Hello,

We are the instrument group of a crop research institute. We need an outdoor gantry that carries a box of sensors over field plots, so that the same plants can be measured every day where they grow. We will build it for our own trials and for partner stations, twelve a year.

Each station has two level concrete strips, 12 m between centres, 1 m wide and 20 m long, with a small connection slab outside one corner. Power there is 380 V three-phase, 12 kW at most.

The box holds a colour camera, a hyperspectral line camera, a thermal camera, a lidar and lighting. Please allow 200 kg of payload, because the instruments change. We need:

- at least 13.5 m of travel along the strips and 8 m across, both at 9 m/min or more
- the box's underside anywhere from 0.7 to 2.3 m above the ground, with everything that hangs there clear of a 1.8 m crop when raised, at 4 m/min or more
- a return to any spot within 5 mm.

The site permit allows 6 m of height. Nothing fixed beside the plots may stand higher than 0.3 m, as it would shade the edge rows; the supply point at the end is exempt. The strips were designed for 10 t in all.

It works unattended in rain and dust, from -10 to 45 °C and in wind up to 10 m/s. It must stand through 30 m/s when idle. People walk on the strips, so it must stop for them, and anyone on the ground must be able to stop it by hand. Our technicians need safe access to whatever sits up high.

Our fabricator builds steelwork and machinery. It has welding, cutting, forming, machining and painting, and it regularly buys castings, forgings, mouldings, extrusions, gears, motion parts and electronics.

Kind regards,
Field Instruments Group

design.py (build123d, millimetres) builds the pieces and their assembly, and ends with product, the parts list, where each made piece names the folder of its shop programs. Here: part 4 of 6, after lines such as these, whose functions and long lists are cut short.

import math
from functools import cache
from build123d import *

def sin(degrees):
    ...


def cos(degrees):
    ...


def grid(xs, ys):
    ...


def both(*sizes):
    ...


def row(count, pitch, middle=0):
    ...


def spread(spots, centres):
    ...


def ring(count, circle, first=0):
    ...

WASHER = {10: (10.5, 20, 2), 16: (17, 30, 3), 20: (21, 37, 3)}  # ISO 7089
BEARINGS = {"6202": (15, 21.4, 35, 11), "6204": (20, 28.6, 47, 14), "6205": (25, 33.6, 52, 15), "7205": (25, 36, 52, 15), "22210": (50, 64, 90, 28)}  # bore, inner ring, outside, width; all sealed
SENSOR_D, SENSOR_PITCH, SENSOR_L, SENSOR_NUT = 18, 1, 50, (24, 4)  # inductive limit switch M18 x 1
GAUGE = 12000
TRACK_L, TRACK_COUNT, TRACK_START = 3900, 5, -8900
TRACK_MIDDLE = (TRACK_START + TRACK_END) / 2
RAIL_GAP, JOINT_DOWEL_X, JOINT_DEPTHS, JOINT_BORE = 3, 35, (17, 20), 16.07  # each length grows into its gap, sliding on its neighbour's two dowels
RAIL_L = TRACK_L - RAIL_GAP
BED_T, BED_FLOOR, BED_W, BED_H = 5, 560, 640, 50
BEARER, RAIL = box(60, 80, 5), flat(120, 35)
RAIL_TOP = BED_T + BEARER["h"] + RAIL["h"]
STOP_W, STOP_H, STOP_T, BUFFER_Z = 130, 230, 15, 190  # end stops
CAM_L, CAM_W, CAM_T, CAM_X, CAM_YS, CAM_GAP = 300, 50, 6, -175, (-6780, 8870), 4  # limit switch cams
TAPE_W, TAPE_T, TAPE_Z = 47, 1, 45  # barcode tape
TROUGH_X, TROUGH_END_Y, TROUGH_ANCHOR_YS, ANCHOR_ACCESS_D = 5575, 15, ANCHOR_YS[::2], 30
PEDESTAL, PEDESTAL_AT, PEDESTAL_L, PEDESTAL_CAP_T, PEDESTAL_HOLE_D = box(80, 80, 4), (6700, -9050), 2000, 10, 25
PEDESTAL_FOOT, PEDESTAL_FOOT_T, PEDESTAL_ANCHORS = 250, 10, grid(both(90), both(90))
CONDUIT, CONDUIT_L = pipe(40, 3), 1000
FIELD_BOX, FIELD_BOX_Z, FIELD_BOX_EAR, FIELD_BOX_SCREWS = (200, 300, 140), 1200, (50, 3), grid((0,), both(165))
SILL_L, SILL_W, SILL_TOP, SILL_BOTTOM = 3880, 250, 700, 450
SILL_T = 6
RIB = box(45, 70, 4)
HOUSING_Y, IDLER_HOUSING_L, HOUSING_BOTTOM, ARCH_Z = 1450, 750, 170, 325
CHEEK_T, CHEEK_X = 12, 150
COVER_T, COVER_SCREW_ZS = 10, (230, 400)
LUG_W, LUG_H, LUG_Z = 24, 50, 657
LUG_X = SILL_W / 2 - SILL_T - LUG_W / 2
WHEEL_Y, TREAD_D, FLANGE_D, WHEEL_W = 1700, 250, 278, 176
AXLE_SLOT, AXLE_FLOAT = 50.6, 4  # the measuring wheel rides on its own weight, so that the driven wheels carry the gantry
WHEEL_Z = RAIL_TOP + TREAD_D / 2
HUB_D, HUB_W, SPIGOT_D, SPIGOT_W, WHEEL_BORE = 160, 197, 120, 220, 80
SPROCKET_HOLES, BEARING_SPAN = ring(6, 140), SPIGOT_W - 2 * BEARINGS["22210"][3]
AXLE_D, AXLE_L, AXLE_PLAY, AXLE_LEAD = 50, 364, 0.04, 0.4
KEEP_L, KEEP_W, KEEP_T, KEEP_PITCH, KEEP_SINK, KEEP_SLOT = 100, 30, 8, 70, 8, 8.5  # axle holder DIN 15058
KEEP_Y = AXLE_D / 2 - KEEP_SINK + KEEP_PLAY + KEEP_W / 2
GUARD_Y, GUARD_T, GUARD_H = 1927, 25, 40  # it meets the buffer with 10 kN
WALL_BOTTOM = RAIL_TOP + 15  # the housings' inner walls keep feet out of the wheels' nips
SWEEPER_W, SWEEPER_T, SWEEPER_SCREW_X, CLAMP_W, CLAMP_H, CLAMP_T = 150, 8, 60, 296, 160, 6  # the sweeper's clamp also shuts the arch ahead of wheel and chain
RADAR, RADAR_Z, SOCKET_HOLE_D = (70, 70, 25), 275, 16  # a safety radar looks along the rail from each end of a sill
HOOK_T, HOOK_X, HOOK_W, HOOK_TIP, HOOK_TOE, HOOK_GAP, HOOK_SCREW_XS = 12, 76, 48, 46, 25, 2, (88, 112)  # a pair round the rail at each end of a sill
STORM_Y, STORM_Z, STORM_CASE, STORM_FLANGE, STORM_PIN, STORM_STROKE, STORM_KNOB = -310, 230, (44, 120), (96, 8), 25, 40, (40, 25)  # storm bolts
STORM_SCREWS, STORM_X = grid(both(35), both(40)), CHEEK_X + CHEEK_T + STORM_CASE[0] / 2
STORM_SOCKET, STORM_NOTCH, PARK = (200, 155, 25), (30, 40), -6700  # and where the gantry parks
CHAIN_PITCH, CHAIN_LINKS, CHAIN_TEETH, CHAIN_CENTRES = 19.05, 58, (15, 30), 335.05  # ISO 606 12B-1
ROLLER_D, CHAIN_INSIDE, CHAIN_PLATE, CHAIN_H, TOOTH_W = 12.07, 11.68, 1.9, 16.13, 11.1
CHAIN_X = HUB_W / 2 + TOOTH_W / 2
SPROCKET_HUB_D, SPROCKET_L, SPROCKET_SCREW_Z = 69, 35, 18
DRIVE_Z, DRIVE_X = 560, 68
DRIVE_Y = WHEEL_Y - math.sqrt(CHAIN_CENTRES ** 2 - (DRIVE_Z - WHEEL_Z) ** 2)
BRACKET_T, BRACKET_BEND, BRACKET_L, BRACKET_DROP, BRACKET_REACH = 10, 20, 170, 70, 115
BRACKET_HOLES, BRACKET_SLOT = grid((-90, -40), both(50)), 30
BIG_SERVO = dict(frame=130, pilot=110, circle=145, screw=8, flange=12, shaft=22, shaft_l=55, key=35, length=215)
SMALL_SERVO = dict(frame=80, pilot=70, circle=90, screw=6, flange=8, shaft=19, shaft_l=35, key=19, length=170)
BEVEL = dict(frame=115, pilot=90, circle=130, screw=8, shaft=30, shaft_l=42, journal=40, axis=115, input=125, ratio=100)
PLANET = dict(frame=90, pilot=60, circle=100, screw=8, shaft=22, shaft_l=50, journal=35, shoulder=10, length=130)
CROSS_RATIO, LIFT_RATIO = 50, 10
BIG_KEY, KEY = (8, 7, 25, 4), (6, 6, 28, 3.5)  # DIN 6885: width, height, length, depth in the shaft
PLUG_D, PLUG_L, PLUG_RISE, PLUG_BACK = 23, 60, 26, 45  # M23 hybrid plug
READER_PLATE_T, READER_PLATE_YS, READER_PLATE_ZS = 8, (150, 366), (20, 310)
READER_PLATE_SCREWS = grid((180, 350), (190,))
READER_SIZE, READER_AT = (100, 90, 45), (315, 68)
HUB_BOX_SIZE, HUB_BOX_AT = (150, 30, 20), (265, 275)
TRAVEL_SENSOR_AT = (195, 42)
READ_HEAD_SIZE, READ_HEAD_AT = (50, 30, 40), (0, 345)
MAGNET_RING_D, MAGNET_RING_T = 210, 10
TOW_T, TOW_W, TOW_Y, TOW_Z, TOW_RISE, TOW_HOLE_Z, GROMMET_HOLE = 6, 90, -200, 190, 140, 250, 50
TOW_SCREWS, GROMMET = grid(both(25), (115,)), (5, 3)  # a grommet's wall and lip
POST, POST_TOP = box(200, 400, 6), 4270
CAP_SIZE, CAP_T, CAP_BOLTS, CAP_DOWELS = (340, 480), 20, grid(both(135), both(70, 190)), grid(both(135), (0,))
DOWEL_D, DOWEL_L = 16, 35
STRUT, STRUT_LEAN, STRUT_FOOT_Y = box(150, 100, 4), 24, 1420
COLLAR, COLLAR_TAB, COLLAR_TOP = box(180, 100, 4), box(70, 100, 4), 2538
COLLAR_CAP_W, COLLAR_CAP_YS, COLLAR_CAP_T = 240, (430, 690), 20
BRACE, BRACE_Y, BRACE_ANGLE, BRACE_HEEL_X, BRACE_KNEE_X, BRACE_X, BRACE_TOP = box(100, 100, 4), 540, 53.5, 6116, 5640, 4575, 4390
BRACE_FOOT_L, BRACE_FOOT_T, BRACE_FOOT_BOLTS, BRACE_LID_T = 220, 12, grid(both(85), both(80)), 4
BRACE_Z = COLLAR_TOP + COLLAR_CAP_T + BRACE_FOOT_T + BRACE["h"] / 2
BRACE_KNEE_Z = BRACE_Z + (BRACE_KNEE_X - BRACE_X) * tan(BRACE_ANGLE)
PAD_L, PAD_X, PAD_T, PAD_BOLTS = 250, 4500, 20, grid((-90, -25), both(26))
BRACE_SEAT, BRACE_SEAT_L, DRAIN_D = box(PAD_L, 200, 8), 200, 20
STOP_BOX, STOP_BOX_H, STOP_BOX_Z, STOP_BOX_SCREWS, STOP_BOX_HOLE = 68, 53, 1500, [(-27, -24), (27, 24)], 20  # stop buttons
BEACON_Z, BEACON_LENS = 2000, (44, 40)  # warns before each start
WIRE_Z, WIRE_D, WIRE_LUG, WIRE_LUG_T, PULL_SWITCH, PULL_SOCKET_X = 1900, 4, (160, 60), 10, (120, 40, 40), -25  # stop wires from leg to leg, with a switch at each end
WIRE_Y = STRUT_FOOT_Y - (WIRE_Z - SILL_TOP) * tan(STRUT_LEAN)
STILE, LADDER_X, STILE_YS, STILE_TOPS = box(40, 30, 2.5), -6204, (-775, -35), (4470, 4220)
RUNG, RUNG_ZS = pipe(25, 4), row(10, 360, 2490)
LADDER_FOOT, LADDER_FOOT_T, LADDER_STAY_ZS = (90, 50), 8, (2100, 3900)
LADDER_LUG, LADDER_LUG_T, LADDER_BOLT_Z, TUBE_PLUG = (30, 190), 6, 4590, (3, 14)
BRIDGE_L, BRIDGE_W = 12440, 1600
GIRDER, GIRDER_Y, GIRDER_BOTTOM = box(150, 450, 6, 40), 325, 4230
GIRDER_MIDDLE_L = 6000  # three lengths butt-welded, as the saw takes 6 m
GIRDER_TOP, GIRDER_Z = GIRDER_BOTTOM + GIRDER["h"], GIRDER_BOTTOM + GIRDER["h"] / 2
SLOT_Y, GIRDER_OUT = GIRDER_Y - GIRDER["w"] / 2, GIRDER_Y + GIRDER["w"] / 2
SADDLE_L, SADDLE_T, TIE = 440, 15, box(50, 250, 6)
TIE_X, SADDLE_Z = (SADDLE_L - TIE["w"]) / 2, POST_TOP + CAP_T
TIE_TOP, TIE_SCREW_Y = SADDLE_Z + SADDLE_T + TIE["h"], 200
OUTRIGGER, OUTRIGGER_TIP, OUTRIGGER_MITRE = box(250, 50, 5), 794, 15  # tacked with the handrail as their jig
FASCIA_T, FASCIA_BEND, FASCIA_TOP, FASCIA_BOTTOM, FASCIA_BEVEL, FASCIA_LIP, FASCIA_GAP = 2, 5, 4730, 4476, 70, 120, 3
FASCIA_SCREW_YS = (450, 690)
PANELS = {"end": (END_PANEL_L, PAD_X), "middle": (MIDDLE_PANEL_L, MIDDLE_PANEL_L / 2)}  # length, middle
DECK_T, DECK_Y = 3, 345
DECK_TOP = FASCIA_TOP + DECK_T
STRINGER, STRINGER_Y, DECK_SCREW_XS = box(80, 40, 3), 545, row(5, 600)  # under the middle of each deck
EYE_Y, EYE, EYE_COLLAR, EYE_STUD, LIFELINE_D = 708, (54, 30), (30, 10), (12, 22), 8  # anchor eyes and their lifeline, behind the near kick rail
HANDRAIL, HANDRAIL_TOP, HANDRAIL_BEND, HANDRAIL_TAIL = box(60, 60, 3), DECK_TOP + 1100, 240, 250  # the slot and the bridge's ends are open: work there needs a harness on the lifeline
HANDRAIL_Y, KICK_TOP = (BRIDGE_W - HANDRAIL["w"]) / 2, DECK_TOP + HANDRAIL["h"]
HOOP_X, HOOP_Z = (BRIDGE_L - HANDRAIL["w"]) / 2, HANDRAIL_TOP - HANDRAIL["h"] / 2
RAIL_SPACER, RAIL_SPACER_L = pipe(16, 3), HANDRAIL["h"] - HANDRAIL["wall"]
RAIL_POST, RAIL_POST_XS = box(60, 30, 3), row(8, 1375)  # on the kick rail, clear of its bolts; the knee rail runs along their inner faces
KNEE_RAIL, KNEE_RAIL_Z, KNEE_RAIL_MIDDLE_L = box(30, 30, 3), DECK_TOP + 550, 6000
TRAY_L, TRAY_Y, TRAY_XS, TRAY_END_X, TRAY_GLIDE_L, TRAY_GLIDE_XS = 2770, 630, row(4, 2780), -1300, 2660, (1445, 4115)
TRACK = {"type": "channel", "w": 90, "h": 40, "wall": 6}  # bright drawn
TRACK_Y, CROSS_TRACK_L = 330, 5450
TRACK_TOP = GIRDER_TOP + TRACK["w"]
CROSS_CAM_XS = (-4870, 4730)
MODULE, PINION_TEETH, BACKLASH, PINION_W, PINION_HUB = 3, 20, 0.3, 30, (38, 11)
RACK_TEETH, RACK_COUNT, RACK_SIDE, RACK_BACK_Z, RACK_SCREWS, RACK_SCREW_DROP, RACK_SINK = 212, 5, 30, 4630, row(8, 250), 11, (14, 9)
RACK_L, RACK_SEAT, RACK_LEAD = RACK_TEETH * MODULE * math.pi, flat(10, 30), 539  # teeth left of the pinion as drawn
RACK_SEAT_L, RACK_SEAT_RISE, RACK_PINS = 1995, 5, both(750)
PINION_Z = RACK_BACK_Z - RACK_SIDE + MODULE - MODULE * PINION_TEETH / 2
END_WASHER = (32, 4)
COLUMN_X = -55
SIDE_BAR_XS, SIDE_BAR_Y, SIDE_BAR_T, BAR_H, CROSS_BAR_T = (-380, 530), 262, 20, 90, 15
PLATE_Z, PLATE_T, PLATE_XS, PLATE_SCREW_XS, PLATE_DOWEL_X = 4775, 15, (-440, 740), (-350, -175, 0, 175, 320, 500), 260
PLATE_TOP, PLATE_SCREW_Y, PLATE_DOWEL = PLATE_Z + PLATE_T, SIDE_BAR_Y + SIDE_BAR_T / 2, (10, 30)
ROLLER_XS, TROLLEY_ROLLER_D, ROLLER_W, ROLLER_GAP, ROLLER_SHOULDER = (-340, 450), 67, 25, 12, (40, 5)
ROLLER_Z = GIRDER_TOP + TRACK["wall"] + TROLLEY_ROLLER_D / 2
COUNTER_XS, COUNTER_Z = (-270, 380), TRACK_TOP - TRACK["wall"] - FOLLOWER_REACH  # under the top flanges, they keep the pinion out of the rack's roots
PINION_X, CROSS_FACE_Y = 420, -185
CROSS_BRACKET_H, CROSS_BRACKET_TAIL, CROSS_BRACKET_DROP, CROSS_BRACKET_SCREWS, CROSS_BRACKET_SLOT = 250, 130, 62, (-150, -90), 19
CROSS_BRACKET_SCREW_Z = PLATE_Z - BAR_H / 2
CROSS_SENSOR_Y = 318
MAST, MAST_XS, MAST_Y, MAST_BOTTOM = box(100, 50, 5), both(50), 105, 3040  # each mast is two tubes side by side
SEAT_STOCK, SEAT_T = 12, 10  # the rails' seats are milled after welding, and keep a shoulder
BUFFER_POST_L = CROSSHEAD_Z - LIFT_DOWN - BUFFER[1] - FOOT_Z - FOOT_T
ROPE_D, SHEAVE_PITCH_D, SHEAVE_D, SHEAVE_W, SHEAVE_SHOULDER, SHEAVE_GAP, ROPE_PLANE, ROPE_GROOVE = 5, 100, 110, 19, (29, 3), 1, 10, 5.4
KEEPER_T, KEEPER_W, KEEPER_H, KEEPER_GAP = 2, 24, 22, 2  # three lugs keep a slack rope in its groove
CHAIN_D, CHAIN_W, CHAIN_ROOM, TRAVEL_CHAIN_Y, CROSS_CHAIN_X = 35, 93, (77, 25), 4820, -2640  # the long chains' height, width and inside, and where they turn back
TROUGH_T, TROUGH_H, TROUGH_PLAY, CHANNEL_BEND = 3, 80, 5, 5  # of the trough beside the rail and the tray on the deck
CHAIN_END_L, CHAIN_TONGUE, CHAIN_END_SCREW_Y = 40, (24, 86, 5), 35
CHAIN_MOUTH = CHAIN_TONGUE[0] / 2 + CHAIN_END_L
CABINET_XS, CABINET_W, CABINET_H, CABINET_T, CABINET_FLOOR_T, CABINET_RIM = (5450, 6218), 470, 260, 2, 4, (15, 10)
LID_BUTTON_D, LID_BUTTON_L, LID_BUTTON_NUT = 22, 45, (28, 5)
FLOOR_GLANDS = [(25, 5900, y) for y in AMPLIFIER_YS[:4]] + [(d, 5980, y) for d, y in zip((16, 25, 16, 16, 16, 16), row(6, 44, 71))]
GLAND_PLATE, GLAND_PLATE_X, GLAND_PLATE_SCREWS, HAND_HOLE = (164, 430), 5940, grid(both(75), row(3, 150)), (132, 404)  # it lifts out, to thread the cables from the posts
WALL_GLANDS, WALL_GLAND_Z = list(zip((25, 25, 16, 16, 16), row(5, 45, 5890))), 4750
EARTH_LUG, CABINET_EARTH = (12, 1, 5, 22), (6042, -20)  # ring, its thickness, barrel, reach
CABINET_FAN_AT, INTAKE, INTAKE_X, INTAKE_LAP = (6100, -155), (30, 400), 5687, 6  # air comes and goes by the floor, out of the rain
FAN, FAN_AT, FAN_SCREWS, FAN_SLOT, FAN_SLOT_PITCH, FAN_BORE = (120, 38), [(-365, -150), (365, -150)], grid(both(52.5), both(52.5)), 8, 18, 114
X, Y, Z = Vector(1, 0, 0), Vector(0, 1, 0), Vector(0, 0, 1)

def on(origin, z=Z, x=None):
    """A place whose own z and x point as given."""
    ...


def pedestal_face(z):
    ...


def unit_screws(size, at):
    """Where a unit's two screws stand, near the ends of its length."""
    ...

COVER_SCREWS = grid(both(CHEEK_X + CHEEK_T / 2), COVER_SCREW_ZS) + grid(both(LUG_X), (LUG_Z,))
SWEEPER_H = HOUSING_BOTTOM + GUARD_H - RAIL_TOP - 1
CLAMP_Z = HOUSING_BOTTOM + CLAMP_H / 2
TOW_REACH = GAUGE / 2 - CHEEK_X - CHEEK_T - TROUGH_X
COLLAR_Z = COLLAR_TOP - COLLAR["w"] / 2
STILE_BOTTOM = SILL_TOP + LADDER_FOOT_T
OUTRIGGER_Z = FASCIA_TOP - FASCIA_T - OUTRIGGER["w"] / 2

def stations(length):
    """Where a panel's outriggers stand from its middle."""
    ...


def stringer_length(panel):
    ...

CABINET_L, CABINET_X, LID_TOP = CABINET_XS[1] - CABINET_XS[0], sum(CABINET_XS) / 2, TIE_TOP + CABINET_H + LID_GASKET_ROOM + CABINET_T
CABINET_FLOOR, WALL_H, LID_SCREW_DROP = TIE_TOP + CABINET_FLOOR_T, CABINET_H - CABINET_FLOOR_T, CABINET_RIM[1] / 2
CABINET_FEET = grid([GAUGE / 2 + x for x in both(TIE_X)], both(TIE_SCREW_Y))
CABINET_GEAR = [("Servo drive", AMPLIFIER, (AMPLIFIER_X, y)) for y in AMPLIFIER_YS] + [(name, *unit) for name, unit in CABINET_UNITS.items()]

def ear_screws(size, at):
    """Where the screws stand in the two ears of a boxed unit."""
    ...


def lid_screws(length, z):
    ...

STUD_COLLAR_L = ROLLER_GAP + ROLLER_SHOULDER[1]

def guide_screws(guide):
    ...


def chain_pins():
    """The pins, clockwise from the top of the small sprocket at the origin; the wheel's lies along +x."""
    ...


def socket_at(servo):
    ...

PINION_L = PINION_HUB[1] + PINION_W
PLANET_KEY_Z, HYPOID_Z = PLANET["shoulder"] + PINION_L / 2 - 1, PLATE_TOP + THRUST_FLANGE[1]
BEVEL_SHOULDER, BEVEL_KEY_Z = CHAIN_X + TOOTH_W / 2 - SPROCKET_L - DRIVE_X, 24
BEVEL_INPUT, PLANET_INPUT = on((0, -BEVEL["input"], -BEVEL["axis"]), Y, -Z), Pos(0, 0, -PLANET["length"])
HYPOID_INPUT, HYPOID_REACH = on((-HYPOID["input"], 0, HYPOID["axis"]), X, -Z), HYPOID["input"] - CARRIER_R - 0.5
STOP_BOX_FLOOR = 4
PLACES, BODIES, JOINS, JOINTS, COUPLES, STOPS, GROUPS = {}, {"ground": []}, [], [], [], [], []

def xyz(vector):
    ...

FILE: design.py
class Bench:
    """What is built aside as one group. Places and ways are given in its frame."""

    def __init__(self, name, frame=Location(), body="gantry"):
        self.name, self.frame, self.body, self.steps = name, frame, body, []

    def at(self, frame, body=None):
        """The same bench, worked in another frame or on another body."""
        other = Bench(self.name, self.frame * frame, body or self.body)
        other.steps = self.steps
        return other

    def point(self, point):
        return xyz((self.frame * Pos(point)).position)

    def way(self, way):
        return xyz(Vector(self.point(way)) - self.frame.position)

    def copy(self, piece, place, body=None):
        PLACES.setdefault(piece, []).append(self.frame * place)
        name = f"{piece}-{len(PLACES[piece])}"
        BODIES.setdefault(body or self.body, []).append(name)
        return name

    def step(self, names, way, travel):
        if isinstance(way, str):
            self.steps.append({"put": names, "in_place": way})
        elif isinstance(way, list):
            self.steps.append({"put": names, "path": [self.way(move) for move in way]})
        else:
            self.steps.append({"put": names, "from": self.way(way), "travel": travel})

    def put(self, piece, place, way=Z, travel=100, body=None, **joins):
        """One copy; weld=[...], press=[...] and the like name what it is joined to."""
        name = self.copy(piece, place, body)
        self.step([name], way, travel)
        JOINS.extend([name, other, kind] for kind, others in joins.items() for other in others)
        return name

    def fit(self, piece, places, travel=30, body=None):
        """Copies that go in along their own z, those of one direction together."""
        ways, names = {}, []
        for place in places:
            names.append(self.copy(piece, place, body))
            ways.setdefault(tuple(xyz(place.z_axis.direction)), []).append(names[-1])
        for way, some in ways.items():
            self.step(some, Vector(way), travel)
        return names

    def screws(self, kind, d, length, places, washer=False, body=None):
        if washer:
            self.fit(f"Washer M{d}", places, 10, body)
            places = [place * Pos(0, 0, WASHER[d][2]) for place in places]
        return self.fit(f"{kind} M{d}x{length}", places, length + 5, body)

    def bearing(self, name, place, inner, outer, seat=None, travel=60):
        rings = [self.copy(f"Bearing {name} inner", place, inner), self.copy(f"Bearing {name} outer", place, outer)]
        self.step(rings, place.z_axis.direction, travel)
        if seat:
            JOINS.append([rings[1], seat, "press"])
        return rings

    def mount(self, bench, way=Z, travel=500):
        GROUPS.append({"group": bench.name, "steps": bench.steps})
        self.step(["@" + bench.name], way, travel)

    def hinge(self, name, place, carrier=None):
        JOINTS.append({"name": name, "type": "hinge", "on": carrier or self.body, "moves": name, "at": self.point(place.position), "axis": self.way(place.z_axis.direction)})

    def aside(self, name, frame=Location(), body=None):
        return Bench(name, self.frame * frame, body or self.body)


def pattern(face, spots):
    return [face * Pos(*spot) for spot in spots]


def slide(name, carrier, body, at, axis, ends, stops=()):
    STOPS.extend({"joint": name, "at": end, "between": list(pair)} for end, pair in zip(ends, stops))
    return {"name": name, "type": "slide", "on": carrier, "moves": body, "at": at, "axis": axis, "range": list(ends)}


def couple(follows, drive, between, **how):
    COUPLES.append({"follows": follows, "drive": drive, "between": between, **how})


FLIP, HALF_TURN = Rot(180, 0, 0), Rot(0, 0, 180)
NAMED = {}  # the copies that drives, stops and loads refer to


def lay_tracks(site):
    for side in (-1, 1):
        for k in range(TRACK_COUNT):
            middle, rail_z = TRACK_START + (k + 0.5) * TRACK_L, RAIL_TOP - RAIL["h"] / 2
            bench = site.aside(f"track {side} {k}", Pos(side * GAUGE / 2, middle, 0), "ground")
            bed = bench.put("Track bed", Location())
            bearer = bench.put("Rail bearer", on((0, -RAIL_L / 2, BED_T + BEARER["h"] / 2), Y), weld=[bed])
            rail = NAMED["rail", side, k] = bench.put("Rail", on((0, -RAIL_L / 2, rail_z), Y), weld=[bearer])
            if k in (0, TRACK_COUNT - 1):
                end = 1 if k else -1
                if side > 0:
                    bench.put("Limit cam", on((CAM_X, CAM_YS[end > 0] - middle, BED_T + CAM_W / 2), -X), weld=[bed])
                if end < 0:
                    bench.put("Storm socket", on((side * STORM_X - STORM_SOCKET[2] / 2, PARK + STORM_Y - middle, BED_T), X), weld=[bed])
                bench.put("End stop", on((0, end * RAIL_L / 2, STOP_H / 2), Y * end, X * -end), Y * end, weld=[bearer, rail])
                NAMED["buffer", side, end], = bench.fit("Travel buffer", [on((0, end * RAIL_L / 2, BUFFER_Z), Y * -end)], 50)
                bench.fit("Nut M12", [on((0, end * (RAIL_L / 2 + STOP_T), BUFFER_Z), Y * end)])
            if k < TRACK_COUNT - 1:
                for x in both(JOINT_DOWEL_X):
                    bench.put("Dowel 16", on((x, RAIL_L / 2 - JOINT_DEPTHS[0], rail_z), Y), Y, 30, press=[rail])
            bench.put("Barcode tape", on((-BEARER["w"] / 2, 0, TAPE_Z), -X, Z), -X, 50, glue=[bearer])
            site.mount(bench, [Y * DOWEL_L, Z * 300])
    ground, glides = site.at(Location(), "ground"), row(2 * TRACK_COUNT, TRACK_L / 2)[:TRACK_COUNT]
    for k, middle in enumerate(row(TRACK_COUNT, TRACK_L)):
        bench = ground.aside(f"trough {k}", Pos(TROUGH_X, TRACK_MIDDLE + middle, 0))
        trough = bench.put("Cable trough", Location())
        for y in [y - middle for y in glides if abs(y - middle) < TRACK_L / 2]:
            bench.put("Trough glide", Rot(0, 0, 180 * (y < 0)) * Pos(0, abs(y), CHAIN_D), weld=[trough])
        ground.mount(bench, Z, 150) if len(bench.steps) > 1 else ground.steps.extend(bench.steps)
    fit_chain_end(ground, Pos(TROUGH_X, TRACK_MIDDLE + TROUGH_END_Y, TROUGH_T) * Rot(0, 0, 90), 8)
    set_pedestal(ground)


def fit_chain_end(bench, place, screw):
    """Gives the screws' places on the face that it stands on."""
    spots = pattern(place, grid((0,), both(CHAIN_END_SCREW_Y)))
    bench.put("Chain end", place)
    bench.screws("Screw", 5, screw, [spot * Pos(0, 0, CHAIN_TONGUE[2]) for spot in spots])
    return spots


PEDESTAL_BASE = Pos(*PEDESTAL_AT, PEDESTAL_FOOT_T)


def set_pedestal(ground):
    bench, face = ground.aside("pedestal", PEDESTAL_BASE), pedestal_face(FIELD_BOX_Z)
    foot = bench.put("Pedestal foot", Pos(0, 0, -PEDESTAL_FOOT_T))
    post = bench.put("Pedestal", Location(), weld=[foot])
    bench.put("Pedestal cap", Pos(0, 0, PEDESTAL_L), weld=[post])
    bench.put("Feed conduit", on((-PEDESTAL["w"] / 2, 0, CONDUIT["d"] / 2), -X), -X, weld=[post])
    bench.fit("Wind sensor", [Pos(0, 0, PEDESTAL_L + PEDESTAL_CAP_T)])
    bench.fit("Field box", [face])
    bench.screws("Screw", 6, 10, pattern(face, [(x, y, FIELD_BOX_EAR[1]) for x, y in FIELD_BOX_SCREWS]))
    fit_stop_button(bench, pedestal_face(STOP_BOX_Z))
    ground.mount(bench, Z, 100)


def fit_servo(bench, name, kind, output, shaft=Location()):
    """Reducer, servo and plug on the bench's origin; the rotor is a body of its own, and the reducer's shaft belongs to the output."""
    servo, size, face, ratio = {"Travel": (BIG_SERVO, "Travel", BEVEL_INPUT, BEVEL["ratio"]), "Cross": (SMALL_SERVO, "Small", PLANET_INPUT, CROSS_RATIO),
                                "Lift": (SMALL_SERVO, "Small", HYPOID_INPUT, LIFT_RATIO)}[kind]
    rotor = name + " rotor"
    parts = [bench.copy(f"{kind} reducer", Location()), bench.copy(f"{kind} reducer output", shaft, output), bench.copy(f"{kind} reducer input", face, rotor)]
    bench.step(parts, -Z, 100)
    keyed = bench.aside(name + " servo", face)
    motor = [keyed.copy(f"{size} servo", Location()), keyed.copy(f"{size} servo rotor", Location(), rotor)]
    keyed.step(motor, Z, 100)
    keyed.fit("Key 6x6", [on((servo["shaft"] / 2 - KEY[3], 0, servo["key"]), X, Z)], 15, rotor)
    bench.mount(keyed, -face.z_axis.direction, 100)
    bench.screws("Screw", servo["screw"], 25 if kind == "Travel" else 16, pattern(face * FLIP, [(x, y, servo["flange"]) for x, y in ring(4, servo["circle"], 45)]))
    bench.fit("Motor plug", [face * socket_at(servo)])
    bench.hinge(rotor, face)
    couple(rotor, output, [parts[2], parts[1]], ratio=ratio, unit=True)
    NAMED["motor", name], NAMED["plug", name] = motor, bench.frame * face * socket_at(servo) * Pos(0, 0, PLUG_L)


def geared_servo(bench, name, kind, output_turn=0):
    """With a keyed output shaft, which is a body of its own."""
    unit, key, key_z = (BEVEL, BIG_KEY, BEVEL_KEY_Z) if kind == "Travel" else (PLANET, KEY, PLANET_KEY_Z)
    output, shaft = name + " output", Rot(0, 0, output_turn)
    bench.hinge(output, Location())
    fit_servo(bench, name, kind, output, shaft)
    bench.fit(f"Key {key[0]}x{key[1]}", [shaft * on((unit["shaft"] / 2 - key[3], 0, key_z), X, Z)], 15, output)
    return output

def fit_wheel(leg, name, place, rail, driven):
    """A wheel with its bearings and spacers from below, then axle and keep plates. The place's z is the axle, toward the sprocket or magnet ring."""
    axle_body = leg.body if driven else name + " axle"
    bench = leg.aside(name + " set", place, axle_body)
    tread = bench.put("Guide wheel" if driven and leg.frame.position.X > 0 else "Floating wheel", Location(), body=name)
    bench.put("Bearing spacer", Pos(0, 0, -BEARING_SPAN / 2), Z, SPIGOT_W)
    for face in (Location(), FLIP):
        bench.bearing("22210", face * Pos(0, 0, BEARING_SPAN / 2), None, name, tread)
    bench.fit("Wheel spacer", [face * Pos(0, 0, SPIGOT_W / 2) for face in (Location(), FLIP)])
    thick = TOOTH_W if driven else MAGNET_RING_T
    disc = bench.put("Wheel sprocket", Pos(0, 0, CHAIN_X), body=name) if driven else bench.put("Magnet ring", Pos(0, 0, HUB_W / 2), body=name)
    bench.screws("Screw", 8, 25, [Pos(x, y, HUB_W / 2 + thick) for x, y in SPROCKET_HOLES], body=name)
    leg.mount(bench, -Z, 350)
    y = place.position.Y
    axle = leg.put("Wheel axle", on((0, y, WHEEL_Z), X), X, AXLE_L + 20, axle_body)
    if not driven:
        JOINTS.append(slide(axle_body, leg.body, axle_body, leg.point(place.position), [0, 0, 1], (0, AXLE_FLOAT), [(tread, rail), (axle, NAMED["middle cheek"])]) | {"holds_by": "load"})
    bench.hinge(name, Location())
    couple(name, "travel", [tread, rail], friction=True)
    for side in (-1, 1):
        keep = on((side * (CHEEK_X + CHEEK_T), y - KEEP_Y, WHEEL_Z), X * side)
        leg.put("Keep plate", keep, -Y, 40)
        leg.screws("Bolt", 10, 20, pattern(keep, [(0, v, KEEP_T) for v in both(KEEP_PITCH / 2)]))
    return disc


def fit_travel_drive(leg, name, rail):
    """The wheel, drive and chain of the sill's far end; the near end's are the same, turned round."""
    pins, chain = chain_pins(), on((CHAIN_X, DRIVE_Y, DRIVE_Z), X, Vector(0, WHEEL_Y - DRIVE_Y, WHEEL_Z - DRIVE_Z))
    seated = max(pins, key=lambda pin: pin.X) - X * CHAIN_CENTRES
    wheel_turn, drive_turn = (math.degrees(math.atan2(pin.Y, pin.X)) for pin in (seated, pins[0]))
    big = fit_wheel(leg, name + " wheel", chain * Pos(CHAIN_CENTRES, 0, -CHAIN_X) * Rot(0, 0, wheel_turn), rail, True)
    bench = leg.aside(name + " drive")
    bench.put("Drive bracket", Pos(DRIVE_X, DRIVE_Y, DRIVE_Z))
    face = on((DRIVE_X, DRIVE_Y, DRIVE_Z), X, -Z)
    output = geared_servo(bench.at(face), name, "Travel", drive_turn + math.degrees(math.atan2(WHEEL_Y - DRIVE_Y, DRIVE_Z - WHEEL_Z)))
    bench.screws("Screw", 8, 20, pattern(face, [(x, y, BRACKET_T) for x, y in ring(4, BEVEL["circle"], 45)]))
    hub = chain * Rot(0, 0, drive_turn) * FLIP
    small = bench.put("Drive sprocket", hub, X, body=output)
    bench.screws("Set screw", 6, 16, [hub * on((BEVEL["shaft"] / 2 - BIG_KEY[3] + BIG_KEY[1] + 16, 0, SPROCKET_SCREW_Z), X)], body=output)
    leg.mount(bench, Y, 900)
    leg.screws("Bolt", 10, 20, [Pos(DRIVE_X + u, DRIVE_Y + v, SILL_TOP) for u, v in BRACKET_HOLES], washer=True)
    couple(output, name + " wheel", [small, big], belt=leg.put("Roller chain", chain, "threaded"))


def screw_wall_box(bench, face):
    bench.fit("Screw M4x10", pattern(face, [(x, y, STOP_BOX_FLOOR) for x, y in STOP_BOX_SCREWS]), STOP_BOX_H + 15)


def fit_stop_button(bench, face):
    box_and_button = [bench.copy("Stop box", face), bench.copy("Stop button", face * Pos(0, 0, STOP_BOX_H))]
    bench.step(box_and_button, face.z_axis.direction, 50)
    screw_wall_box(bench, face)


def fit_limit_switch(bench, tip, reach, wall=0):
    """Its face stands out from a wall by reach. It is locked by a nut on each side, or by one where the wall is tapped."""
    bench.put("Limit switch", tip, -tip.z_axis.direction, SENSOR_L)
    bench.fit("Switch nut", [tip * Pos(0, 0, reach) * FLIP], reach + 2)
    if wall:
        bench.fit("Switch nut", [tip * Pos(0, 0, reach + wall)], SENSOR_L)


def fit_splitter(bench, place):
    bench.fit("Splitter", [place], 40)
    bench.screws("Screw", 4, 25, pattern(place, [(x, y, HUB_BOX_SIZE[2]) for x, y in unit_screws(HUB_BOX_SIZE, (0, 0))]))


def wire_face(inward):
    """Where a stop wire's switch sits on its lug, in the frame of a sill's end; inward is the sign of x toward midspan."""
    return on((inward * (STRUT["h"] + WIRE_LUG[0]) / 2, WIRE_Y - WIRE_LUG_T / 2, WIRE_Z), -Y, X * inward)


def weld_leg(leg):
    core = leg.put("Sill top", Pos(0, 0, SILL_TOP - SILL_T))
    webs = {side: leg.put("Sill web", on((side * SILL_W / 2, 0, (SILL_TOP + SILL_BOTTOM) / 2), X * -side), X * side, weld=[core]) for side in (-1, 1)}
    leg.put("Sill floor", Pos(0, 0, SILL_BOTTOM), -Z, weld=webs.values())
    ribs = {(side, z): leg.put("Sill rib", on((side * (SILL_W + RIB["w"]) / 2, -SILL_L / 2, z), Y), X * side, weld=[webs[side]])
            for side in (-1, 1) for z in (SILL_BOTTOM + RIB["h"] / 2, SILL_TOP - RIB["h"] / 2)}
    low = {side: ribs[side, SILL_BOTTOM + RIB["h"] / 2] for side in (-1, 1)}
    middle = [leg.put(piece, on((side * (CHEEK_X + CHEEK_T / 2) - CHEEK_T / 2, 0, WHEEL_Z), X), -Z, weld=[low[side]]) for piece, side in (("Reader cheek", -1), ("Idler cheek", 1))]
    NAMED["middle cheek"] = middle[0]
    post = leg.put("Post", Pos(0, 0, SILL_TOP), weld=[core])
    NAMED["cap"] = leg.put("Post cap", Pos(0, 0, POST_TOP), weld=[post])
    wall_z = (SILL_BOTTOM + WALL_BOTTOM) / 2
    for end in (1, -1):
        half = leg.at(Rot(0, 0, 90 - 90 * end))
        cheeks = [half.put("Wheel cheek", on((side * (CHEEK_X + CHEEK_T / 2) - CHEEK_T / 2, WHEEL_Y, WHEEL_Z), X), -Z, weld=[low[side * end]]) for side in (-1, 1)]
        half.put("Housing wall", on((0, HOUSING_Y, wall_z), Y), -Z, 300, weld=cheeks)
        half.put("Housing wall", on((0, IDLER_HOUSING_L / 2, wall_z), -Y), -Z, 300, weld=middle)
        NAMED["guard", leg.name, end] = half.put("Rail guard", on((0, GUARD_Y - GUARD_T, BUFFER_Z), Y), Y, weld=cheeks)
        for side in (-1, 1):
            half.put("Cover lug", on((side * LUG_X, SILL_L / 2, LUG_Z), -Y), Y, weld=[webs[side * end]])
        strut = half.put("Strut", on((0, STRUT_FOOT_Y, SILL_TOP), Vector(0, -sin(STRUT_LEAN), cos(STRUT_LEAN)), Vector(0, cos(STRUT_LEAN), sin(STRUT_LEAN))), X, 250, weld=[core])
        cross = half.put("Collar", on((0, POST["h"] / 2, COLLAR_Z), Y, Z), X, 250, weld=[post, strut])
        tabs = [half.put("Collar tab", Pos(x, BRACE_Y, COLLAR_TOP - COLLAR["w"]), X * math.copysign(1, x), weld=[cross]) for x in both((COLLAR["h"] + COLLAR_TAB["w"]) / 2)]
        half.put("Collar cap", Pos(0, sum(COLLAR_CAP_YS) / 2, COLLAR_TOP), weld=[strut, *tabs])
        inward = -end * math.copysign(1, leg.frame.position.X)
        half.put("Wire lug", wire_face(inward) * Pos(0, 0, -WIRE_LUG_T), X * inward, weld=[strut])
    return post, ribs[-1, SILL_TOP - RIB["h"] / 2]


def weld_ladder(leg, post, rib):
    x, bench = LADDER_X + GAUGE / 2, leg.aside("ladder")
    stiles = [bench.put(piece, Pos(x, y, STILE_BOTTOM)) for piece, y in zip(("Long stile", "Short stile"), STILE_YS)]
    for z in RUNG_ZS:
        bench.put("Rung", on((x, STILE_YS[0] + STILE["h"] / 2, z), Y), -X, weld=stiles)
    feet = [bench.put("Ladder foot", Pos(x + (LADDER_FOOT[0] - LADDER_FOOT[1]) / 2 - 5, y, SILL_TOP), -Z, weld=[stile]) for stile, y in zip(stiles, STILE_YS)]
    stays = [bench.put("Ladder stay", on((x + STILE["w"] / 2, STILE_YS[1], z), X, Z), X, weld=stiles[1:]) for z in LADDER_STAY_ZS]
    pads = [bench.put("Ladder foot", on((-POST["w"] / 2, STILE_YS[1], z), -X, Z), X, weld=[stay]) for stay, z in zip(stays, LADDER_STAY_ZS)]
    bench.put("Ladder lug", on((x - STILE["w"] / 2, STILE_YS[0], LADDER_BOLT_Z + (LADDER_LUG[0] - LADDER_LUG[1]) / 2), -X, -Y), -X, weld=stiles[:1])
    leg.mount(bench, -X, 300)
    JOINS.extend([[foot, rib, "weld"] for foot in feet] + [[pad, post, "weld"] for pad in pads])
    for stile, y, top in zip(stiles, STILE_YS, STILE_TOPS):
        leg.put("Tube plug", Pos(x, y, top), Z, 30, press=[stile])


READER_FACE, RADAR_FACE = on((-CHEEK_X, 0, 0), X), on((0, GUARD_Y - GUARD_T - SWEEPER_T, RADAR_Z), Y)


def fit_readers(leg):
    back, bench = READER_FACE * Pos(0, 0, READER_PLATE_T), leg.aside(leg.name + " readers")
    bench.put("Reader plate", READER_FACE)
    bench.fit("Barcode reader", pattern(back, [READER_AT]), 60)
    bench.screws("Screw", 5, 16, [READER_FACE * Pos(*spot) * FLIP for spot in unit_screws(READER_SIZE, READER_AT)])
    fit_splitter(bench, back * Pos(*HUB_BOX_AT))
    reach = -CAM_X - CAM_GAP - CHEEK_X
    if leg.frame.position.X > 0:
        fit_limit_switch(bench, READER_FACE * Pos(*TRAVEL_SENSOR_AT, -reach), reach, READER_PLATE_T)
    leg.mount(bench, [X * 1, -Z * 320])
    leg.screws("Bolt", 8, 20, [READER_FACE * Pos(*spot, -CHEEK_T) * FLIP for spot in READER_PLATE_SCREWS])


def fit_storm_bolt(leg, side):
    name, face = leg.name + " storm bolt", on((side * (CHEEK_X + CHEEK_T), STORM_Y, STORM_Z), X * side, Y * side)
    tip = Pos(side * STORM_X, STORM_Y, STORM_Z - STORM_CASE[1] / 2)
    unit = [leg.copy("Storm bolt", face), leg.copy("Storm pin", tip, name)]
    leg.step(unit, X * side, 60)
    leg.screws("Screw", 10, 20, pattern(face, [(x, y, STORM_FLANGE[1]) for x, y in STORM_SCREWS]))
    # Parked, the pin drops 30 into its socket's notch and holds the gantry in a storm; its switch bars the travel drives until it is up again.
    JOINTS.append(slide(name, leg.body, name, leg.point(tip.position), [0, 0, 1], (-STORM_STROKE, 0), [unit]) | {"after": {"travel": PARK}, "holds_by": unit})


def build_leg(site, side):
    name = "left" if side < 0 else "right"
    leg, rail = site.aside(name + " leg", Pos(side * GAUGE / 2, 0, 0)), NAMED["rail", side, -TRACK_START // TRACK_L]
    post, rib = weld_leg(leg)
    if side < 0:
        weld_ladder(leg, post, rib)
    for x, y in CAP_DOWELS:
        leg.put("Dowel 16", Pos(x, y, POST_TOP), press=[NAMED["cap"]])
    fit_stop_button(leg, on((0, POST["h"] / 2, STOP_BOX_Z), Y))
    beacon = on((0, POST["h"] / 2, BEACON_Z), Y)
    leg.fit("Beacon", [beacon])
    screw_wall_box(leg, beacon)
    leg.put("Read head", READER_FACE * Pos(*READ_HEAD_AT), -Z, 250)
    leg.screws("Screw", 5, 20, [READER_FACE * Pos(*spot, -CHEEK_T) * FLIP for spot in unit_screws(READ_HEAD_SIZE, READ_HEAD_AT)])
    fit_readers(leg)
    fit_storm_bolt(leg, side)
    fit_wheel(leg, name + " measuring wheel", on((0, 0, WHEEL_Z), -X), rail, False)
    ends = [(Location(), "far", rail), (HALF_TURN, "near", NAMED["rail", side, (-TRACK_START - WHEEL_Y) // TRACK_L])]
    for turn, end, under in ends:
        half, back = leg.at(turn), on((0, GUARD_Y - GUARD_T, 0), -Y)
        half.put("Rail sweeper", back * Pos(0, RAIL_TOP + 1 + SWEEPER_H / 2), -Z)
        half.put("Sweeper clamp", back * Pos(0, CLAMP_Z, SWEEPER_T), -Z, 200)
        half.screws("Screw", 6, 40, [on((x, GUARD_Y, BUFFER_Z), Y) for x in both(SWEEPER_SCREW_X)])
        half.fit("Safety radar", [RADAR_FACE], 60)
        half.screws("Screw", 4, 30, pattern(RADAR_FACE, [(x, y, RADAR[2]) for x, y in unit_screws(RADAR, (0, 0))]))
        fit_travel_drive(half, f"{name} {end}", under)
        face = wire_face(side if end == "near" else -side)
        half.fit("Pull switch", [face], 60)
        half.screws("Screw", 6, 50, pattern(face, [(x, y, PULL_SWITCH[2]) for x, y in unit_screws(PULL_SWITCH, (0, 0))]))
    if side > 0:
        arm = Pos(-CHEEK_X - CHEEK_T, TOW_Y, TOW_Z)
        tow = leg.put("Tow arm", arm, -X)
        leg.put("Grommet", arm * on((0, 0, TOW_HOLE_Z - TOW_Z), -X), X, 15, snap=[tow])
        leg.screws("Bolt", 8, 16, [arm * on((-TOW_T, y, z), -X) for y, z in TOW_SCREWS])
        fit_chain_end(leg, arm * Pos(-TOW_REACH, TOW_W / 2 - CHAIN_MOUTH, TOW_T) * Rot(0, 0, 90), 12)
    site.mount(leg)
    for turn, _, _ in ends:
        half = site.at(Pos(side * GAUGE / 2, 0, 0) * turn)
        for hand in (-1, 1):
            half.put("Storm hook", on((0, GUARD_Y + HOOK_T * (hand > 0), 0), Y * -hand, X * hand), [X * 20 * hand, Y * 100])
        half.screws("Screw", 8, 25, [on((x, GUARD_Y + HOOK_T, BUFFER_Z), Y) for x in both(*HOOK_SCREW_XS)])
        half.put("Sill cover", on((0, SILL_L / 2 + COVER_T, 0), -Y), Y)
        half.screws("Button screw", 6, 20, [on((x, SILL_L / 2 + COVER_T, z), Y) for x, z in COVER_SCREWS])


PANEL_ROW = [(kind, length, side * middle) for kind, (length, middle) in PANELS.items() for side in (-1, 1)]
OUTRIGGER_XS = [middle + u for _, length, middle in PANEL_ROW for u in stations(length)]
RACK_XS = [COLUMN_X + PINION_X - RACK_LEAD * math.pi * MODULE + k * RACK_L for k in range(RACK_COUNT)]


def weld_bridge(bridge):
    girders = {}
    for side in (-1, 1):
        girders[side, 0] = bridge.put("Girder middle", on((-GIRDER_MIDDLE_L / 2, side * GIRDER_Y, GIRDER_Z), X))
        for end in (-1, 1):
            girders[side, end] = bridge.put("Girder end", on((end * GIRDER_MIDDLE_L / 2, side * GIRDER_Y, GIRDER_Z), X * end, Y * -side), X * end, weld=[girders[side, 0]])
    under = lambda side, x: girders[side, 0 if abs(x) < GIRDER_MIDDLE_L / 2 else int(math.copysign(1, x))]
    for end in (-1, 1):
        pair = [girders[side, end] for side in (-1, 1)]
        saddle = bridge.put("Saddle", Pos(end * GAUGE / 2, 0, SADDLE_Z), -Z, weld=pair)
        bridge.put("Saddle curb", Pos(end * GAUGE / 2, 0, SADDLE_Z + SADDLE_T), Z, 400, weld=[saddle])
        for x in both(TIE_X):
            bridge.put("End tie", on((end * GAUGE / 2 + x, SLOT_Y, TIE_TOP - TIE["h"] / 2), -Y), Z, 400, weld=[saddle, *pair])
        bridge.put("End plate", on((end * BRIDGE_L / 2, 0, 0), X * end, Y * end), X * end, weld=pair)
        bridge.put("Grommet", on((end * GAUGE / 2, SLOT_Y, GIRDER_Z), Y), -Y, 15, snap=pair[1:])
    for side in (-1, 1):
        arms, nut_z = {}, OUTRIGGER_Z + OUTRIGGER["w"] / 2 - OUTRIGGER["wall"]
        for x in OUTRIGGER_XS:
            arms[x] = bridge.put("Outrigger", on((x, side * GIRDER_OUT, OUTRIGGER_Z), Y * side, Z), Y * side, weld=[under(side, x)])
            if side < 0:
                bridge.put("Anchor nut", on((x, -EYE_Y, nut_z), -Z), -Y, 120, weld=[arms[x]])
            bridge.put("Weld nut", on((x, side * HANDRAIL_Y, nut_z), -Z), Y * side, 60, weld=[arms[x]])
        for kind, length, x in PANEL_ROW:
            start = (x - stringer_length(length) / 2, side * STRINGER_Y, FASCIA_TOP - STRINGER["w"] / 2)
            bridge.put(f"Stringer {kind}", on(start, X, Z), weld=[arms[x + u] for u in stations(length)])
        for end in (-1, 1):
            middle = Vector(end * PAD_X, side * (GIRDER_OUT + BRACE_SEAT["h"] / 2), BRACE_TOP + 2 * PAD_T)
            seat = bridge.put("Brace seat", Pos(middle), Y * side, weld=[girders[side, end]])
            bridge.put("Brace pad", on(middle - Z * PAD_T * (end == side), Z * end * side, X * end), -Z, weld=[seat])
            NAMED["track", side, end] = bridge.put("Trolley track", on((0, side * TRACK_Y, TRACK_TOP - TRACK["w"] / 2), X * end, Z * end * side), weld=[girders[side, 0], girders[side, end]])
    for end, x in zip((-1, 1), CROSS_CAM_XS):
        bridge.put("Limit cam", Pos(x, CROSS_SENSOR_Y, TRACK_TOP), weld=[NAMED["track", 1, end]])
    for x in RACK_XS:
        start = (x + (RACK_L - RACK_SEAT_L) / 2, RACK_SEAT["w"] / 2 - SLOT_Y, RACK_BACK_Z - RACK_SCREW_DROP + RACK_SEAT_RISE)
        NAMED["rack seat", x] = bridge.put("Rack seat", on(start, X), Y, weld=[under(-1, x + RACK_L / 2)])


def fit_braces(site):
    slope = Vector(-cos(BRACE_ANGLE), 0, sin(BRACE_ANGLE))
    for end in (-1, 1):
        for side in (-1, 1):
            frame = Rot(0, 0, 90 - 90 * end) * Pos(0, side * BRACE_Y, 0)
            bench, foot_z = site.aside(f"brace {end} {side}", frame), COLLAR_TOP + COLLAR_CAP_T
            level = bench.put("Brace level", on((BRACE_HEEL_X, 0, BRACE_Z), -X, Z))
            slant = bench.put("Brace slant", on((BRACE_KNEE_X, 0, BRACE_Z), slope, Vector(slope.Z, 0, -slope.X)), slope, weld=[level])
            upright = bench.put("Brace upright", Pos(BRACE_X, 0, BRACE_KNEE_Z), weld=[slant])
            bench.put("Brace head", Pos(PAD_X, 0, BRACE_TOP), weld=[upright])
            bench.put("Brace foot", Pos(GAUGE / 2, 0, foot_z), -Z, weld=[level])
            bench.put("Brace lid", on((BRACE_HEEL_X, 0, BRACE_Z), X), X, weld=[level])
            site.mount(bench, Y * side * end, 400)
            there = site.at(frame)
            there.screws("Bolt", 16, 35, [Pos(GAUGE / 2 + x, y, foot_z + BRACE_FOOT_T) for x, y in BRACE_FOOT_BOLTS], washer=True)
            there.screws("Bolt", 16, 45, [on((PAD_X + x, y, BRACE_TOP), -Z) for x, y in PAD_BOLTS], washer=True)


def fit_chain_tray(bench, x, panel):
    tray = bench.put("Chain tray", on((x, TRAY_Y, DECK_TOP), Z, -Y), weld=[panel])
    for u in TRAY_GLIDE_XS:
        if abs(u - x) < TRAY_L / 2:
            bench.put("Tray glide", Pos(u, TRAY_Y, DECK_TOP + CHAIN_D), weld=[tray])
    if x == TRAY_XS[2]:
        spots = fit_chain_end(bench, Pos(x + TRAY_END_X, TRAY_Y, DECK_TOP + TROUGH_T) * HALF_TURN, 16)
        bench.fit("Nut M5", [spot * FLIP * Pos(0, 0, TROUGH_T + DECK_T) for spot in spots])


def fit_cladding(site):
    for side in (-1, 1):
        half = site.at(Rot(0, 0, 90 - 90 * side))
        for kind, _, x in PANEL_ROW:
            half.put(f"Fascia {kind}", Pos(x, 0, FASCIA_TOP), Y, 450)
        half.screws("Button screw", 5, 10, [on((x, y, FASCIA_BOTTOM), -Z) for x, y in grid(OUTRIGGER_XS, FASCIA_SCREW_YS)])
        for kind, length, x in PANEL_ROW:
            bench = half.aside(f"deck {side} {x:.0f}")
            panel = bench.put(f"Deck {kind}", Pos(x, 0, FASCIA_TOP))
            for u in TRAY_XS:
                if side > 0 and abs(u - x) < length / 2:
                    fit_chain_tray(bench, u, panel)
            half.mount(bench, Z, 150) if len(bench.steps) > 1 else half.steps.extend(bench.steps)
        half.screws("Button screw", 5, 10, [Pos(x + u, STRINGER_Y, DECK_TOP) for _, _, x in PANEL_ROW for u in DECK_SCREW_XS])
        if side < 0:
            half.fit("Anchor eye", [Pos(x, EYE_Y, DECK_TOP) for x in OUTRIGGER_XS])
        bench, kicks = half.aside(f"handrail {side}", Pos(0, HANDRAIL_Y, 0)), []
        for kind, length, x in sorted(PANEL_ROW, key=lambda panel: panel[2]):
            kicks.append(bench.put(f"Kick rail {kind}", on((x - length / 2, 0, KICK_TOP - HANDRAIL["h"] / 2), X, Z), X, weld=kicks[-1:]))
        posts = [bench.put("Rail post", Pos(x, RAIL_POST["h"] / 2, KICK_TOP), weld=[kicks[k // 2]]) for k, x in enumerate(RAIL_POST_XS)]
        knee_y, tops = -KNEE_RAIL["h"] / 2, []
        knee = bench.put("Knee rail middle", on((-KNEE_RAIL_MIDDLE_L / 2, knee_y, KNEE_RAIL_Z), X), -Y, weld=posts[2:6])
        for end, kick, some in ((-1, kicks[0], posts[:4]), (1, kicks[-1], posts[:3:-1])):  # the outer posts first
            bend = bench.put("Handrail bend", on((end * HOOP_X, 0, KICK_TOP), Z, X * -end), weld=[kick])
            bench.put("Knee rail end", on((end * KNEE_RAIL_MIDDLE_L / 2, knee_y, KNEE_RAIL_Z), X * end), -Y, weld=[knee, bend, *some[:2]])
            tops.append(bench.put("Top rail", on((0, 0, HOOP_Z), X * end), weld=[bend, *tops, *some]))
        half.mount(bench, Z, 150)
        half.fit("Rail spacer", [Pos(x, HANDRAIL_Y, KICK_TOP - RAIL_SPACER_L) for x in OUTRIGGER_XS], 70)
        half.screws("Bolt", 8, 80, [Pos(x, HANDRAIL_Y, KICK_TOP) for x in OUTRIGGER_XS])


def fit_gland(bench, d, face, wall=0):
    bench.fit(f"Gland {d}", [face], 20)
    if wall:
        bench.fit(f"Gland nut {d}", [face * Pos(0, 0, -wall) * FLIP], 15)


def fit_unit(bench, piece, size, place):
    bench.put(piece, place, Z, 300)
    bench.screws("Screw", 4, 8, pattern(place, [(x, y, 2) for x, y in ear_screws(size, (0, 0))]))


def fit_earth(bench, name, place, screw):
    bench.put("Earth lug", place, Z, 30)
    bench.screws("Screw", 6, screw, [place * Pos(0, 0, EARTH_LUG[1])])
    NAMED["earth", name] = bench.frame * place * on((-EARTH_LUG[3], 0, (EARTH_LUG[2] + EARTH_LUG[1]) / 2), -X)


def unit_place(at, z, turned_round):
    return Pos(*at, z) * Rot(0, 0, 180 * turned_round)


def fit_cabinet(site):
    bench, top = site.aside("cabinet"), TIE_TOP + CABINET_H
    floor = bench.put("Cabinet floor", Pos(CABINET_X, 0, TIE_TOP))
    wall = bench.put("Cabinet wall", Pos(CABINET_X, 0, CABINET_FLOOR), weld=[floor])
    back = bench.put("Gland wall", on((CABINET_X, CABINET_W / 2, CABINET_FLOOR + WALL_H / 2), -Y), weld=[floor, wall])
    rim = bench.put("Cabinet rim", Pos(CABINET_X, 0, top - CABINET_RIM[1]), weld=[wall, back])
    for d, x in WALL_GLANDS:
        fit_gland(bench, d, on((x, CABINET_W / 2, WALL_GLAND_Z), Y), CABINET_T)
    fit_earth(bench, "cabinet", Pos(*CABINET_EARTH, CABINET_FLOOR) * Rot(0, 0, 90), 12)
    bench.fit("Nut M6", [on((*CABINET_EARTH, TIE_TOP), -Z)])
    bench.put("Cabinet filter", Pos(INTAKE_X, 0, CABINET_FLOOR), Z, 300, glue=[floor])
    bench.put("Fan", Pos(*CABINET_FAN_AT, CABINET_FLOOR), Z, 300)
    bench.screws("Screw", 4, 45, [Pos(x, y, CABINET_FLOOR + FAN[1]) for x, y in spread(FAN_SCREWS, [CABINET_FAN_AT])])
    for piece, size, at in CABINET_GEAR:
        fit_unit(bench, piece, size, unit_place(at, CABINET_FLOOR, piece != "Servo drive"))
    site.mount(bench, Z, 400)
    site.screws("Screw", 6, 10, [Pos(x, y, CABINET_FLOOR) for x, y in CABINET_FEET])
    entry = site.aside("cable entry", Pos(0, 0, CABINET_FLOOR + CABINET_FLOOR_T))
    entry.put("Gland plate", Pos(GLAND_PLATE_X, 0, -CABINET_FLOOR_T))
    for d, x, y in FLOOR_GLANDS:
        fit_gland(entry, d, Pos(x, y), CABINET_FLOOR_T)
    site.mount(entry, Z, 300)
    site.screws("Screw", 4, 8, [entry.frame * Pos(GLAND_PLATE_X + x, y) for x, y in GLAND_PLATE_SCREWS])
    site.put("Lid gasket", Pos(CABINET_X, 0, top), glue=[rim, wall, back])
    lid, middle = site.aside("lid"), Pos(CABINET_X, 0, LID_TOP)
    lid.put("Cabinet lid", middle * FLIP)
    lid.put("Lid stop button", middle)
    lid.fit("Lid button nut", [middle * Pos(0, 0, -CABINET_T) * FLIP], LID_BUTTON_L + 5)
    site.mount(lid, Z, 100)
    site.screws("Screw", 4, 10, [Pos(CABINET_X, 0) * place for place in lid_screws(CABINET_L + 2 * CABINET_T, top - LID_SCREW_DROP)])


def fit_follower(bench, name, face, wall):
    unit, back = [bench.copy("Follower stud", face), bench.copy("Follower roller", face, name)], face * Pos(0, 0, -wall) * FLIP
    bench.step(unit, face.z_axis.direction, 50)
    bench.fit("Washer M16", [back])
    bench.fit("Follower nut", [back * Pos(0, 0, WASHER[16][2])])
    bench.hinge(name, face)


def build_trolley(site):
    frame, bars = site.aside("trolley frame", Pos(COLUMN_X, 0, 0), "trolley"), {}
    for side in (-1, 1):
        bars[side] = frame.put("Side bar", on((0, side * PLATE_SCREW_Y + SIDE_BAR_T / 2, PLATE_Z), -Y))
    for x in (SIDE_BAR_XS[0], SIDE_BAR_XS[1] - CROSS_BAR_T):
        frame.put("Cross bar", on((x, 0, PLATE_Z - BAR_H / 2), X), weld=bars.values())
    for side in (-1, 1):
        frame.put("Dowel 10", Pos(PLATE_DOWEL_X, side * PLATE_SCREW_Y, PLATE_TOP - PLATE_DOWEL[1]), press=[bars[side]])
        for x in ROLLER_XS:
            name, face = f"roller {side} {x}", on((x, side * (SIDE_BAR_Y + SIDE_BAR_T), ROLLER_Z), Y * side, -Z)
            frame.put("Roller stud", face, Y * side)
            inner = face * Pos(0, 0, -SIDE_BAR_T) * FLIP
            frame.fit("Washer M16", [inner])
            frame.fit("Nut M16", [inner * Pos(0, 0, WASHER[16][2])])
            bench, width = frame.aside(name + " set", face), BEARINGS["6204"][3]
            roller = bench.put("Trolley roller", Pos(0, 0, ROLLER_GAP), body=name)
            bench.bearing("6204", Pos(0, 0, STUD_COLLAR_L), None, name, roller)
            bench.fit("Bore circlip 47", [Pos(0, 0, STUD_COLLAR_L + width)], body=name)
            frame.mount(bench, Y * side, 60)
            frame.fit("Shaft circlip 20", [face * Pos(0, 0, STUD_COLLAR_L + width)])
            frame.hinge(name, face)
            couple(name, "cross", [roller, NAMED["track", side, 1 if x + COLUMN_X > 0 else -1]], friction=True)
        for x in COUNTER_XS:
            fit_follower(frame, f"counter roller {side} {x}", on((x, side * (SIDE_BAR_Y + SIDE_BAR_T), COUNTER_Z), Y * side, Z), SIDE_BAR_T)
    site.mount(frame, -X, BRIDGE_L / 2 + 700)
    trolley = site.at(Pos(COLUMN_X, 0, 0), "trolley")
    bench, origin = trolley.aside("cross drive"), Vector(PINION_X, CROSS_FACE_Y, PINION_Z)
    bench.put("Cross bracket", Pos(origin))
    face = on(origin, -Y, Z)
    output = geared_servo(bench.at(face), "cross", "Cross")
    bench.screws("Screw", 8, 20, pattern(face, [(x, y, BRACKET_T) for x, y in ring(4, PLANET["circle"], 45)]))
    hub = face * Pos(0, 0, PLANET["shoulder"])
    pinion, = bench.fit("Pinion", [hub], 60, output)
    bench.fit("End washer", [hub * Pos(0, 0, PINION_L)], 20, output)
    bench.screws("Button screw", 8, 20, [hub * Pos(0, 0, PINION_L + END_WASHER[1])], body=output)
    trolley.mount(bench, [Y * 50, Z * 350])
    trolley.screws("Bolt", 10, 30, [on((SIDE_BAR_XS[1], y, CROSS_BRACKET_SCREW_Z), X) for y in CROSS_BRACKET_SCREWS], washer=True)
    couple(output, "cross", [pinion, f"Rack-{RACK_LEAD // RACK_TEETH + 1}"], ratio=360 / (math.pi * MODULE * PINION_TEETH), unit=True)
    return trolley


def fit_sheave(bench, name, wall, screw):
    face, start, width = wall * Pos(0, 0, KEEPER_T), SHEAVE_GAP + SHEAVE_SHOULDER[1], BEARINGS["6202"][3]
    unit = bench.aside(name + " set", face)
    NAMED[name] = unit.put("Sheave", Pos(0, 0, SHEAVE_GAP), body=name)
    rings = unit.bearing("6202", Pos(0, 0, start), None, name, NAMED[name])
    unit.fit("Bore circlip 35", [Pos(0, 0, start + width)], body=name)
    unit.put("Sheave bush", Location(), -Z, 30, press=rings[:1])
    bench.fit("Rope keeper", [wall])
    bench.mount(unit, face.z_axis.direction, 40)
    bench.screws("Bolt", 10, screw, [face * Pos(0, 0, start + width)], washer=True)
    bench.hinge(name, face)


def fit_guide(bench, size, guide, seat, length):
    foot = seat * Pos(0, SEAT_T, 0)
    bench.put(f"Guide rail {size}", foot, foot.y_axis.direction, 40)
    bench.screws("Screw", guide["screw"], length, [foot * on((0, guide["h"] - guide["sink"], z), Y) for z in guide_screws(guide)])


def fit_buffer_posts(bench, x, z, thick, screw):
    """A pair on top of a part, screwed from under it."""
    bench.fit("Buffer post", [Pos(u, 0, z + thick) for u in both(x)])
    bench.screws("Screw", 8, screw, [on((u, 0, z), -Z) for u in both(x)])
    return bench.fit("Buffer", [Pos(u, 0, z + thick + BUFFER_POST_L) for u in both(x)])[0]


SIDES, MAST_FACE = (Location(), HALF_TURN), MAST_Y + MAST["h"] / 2
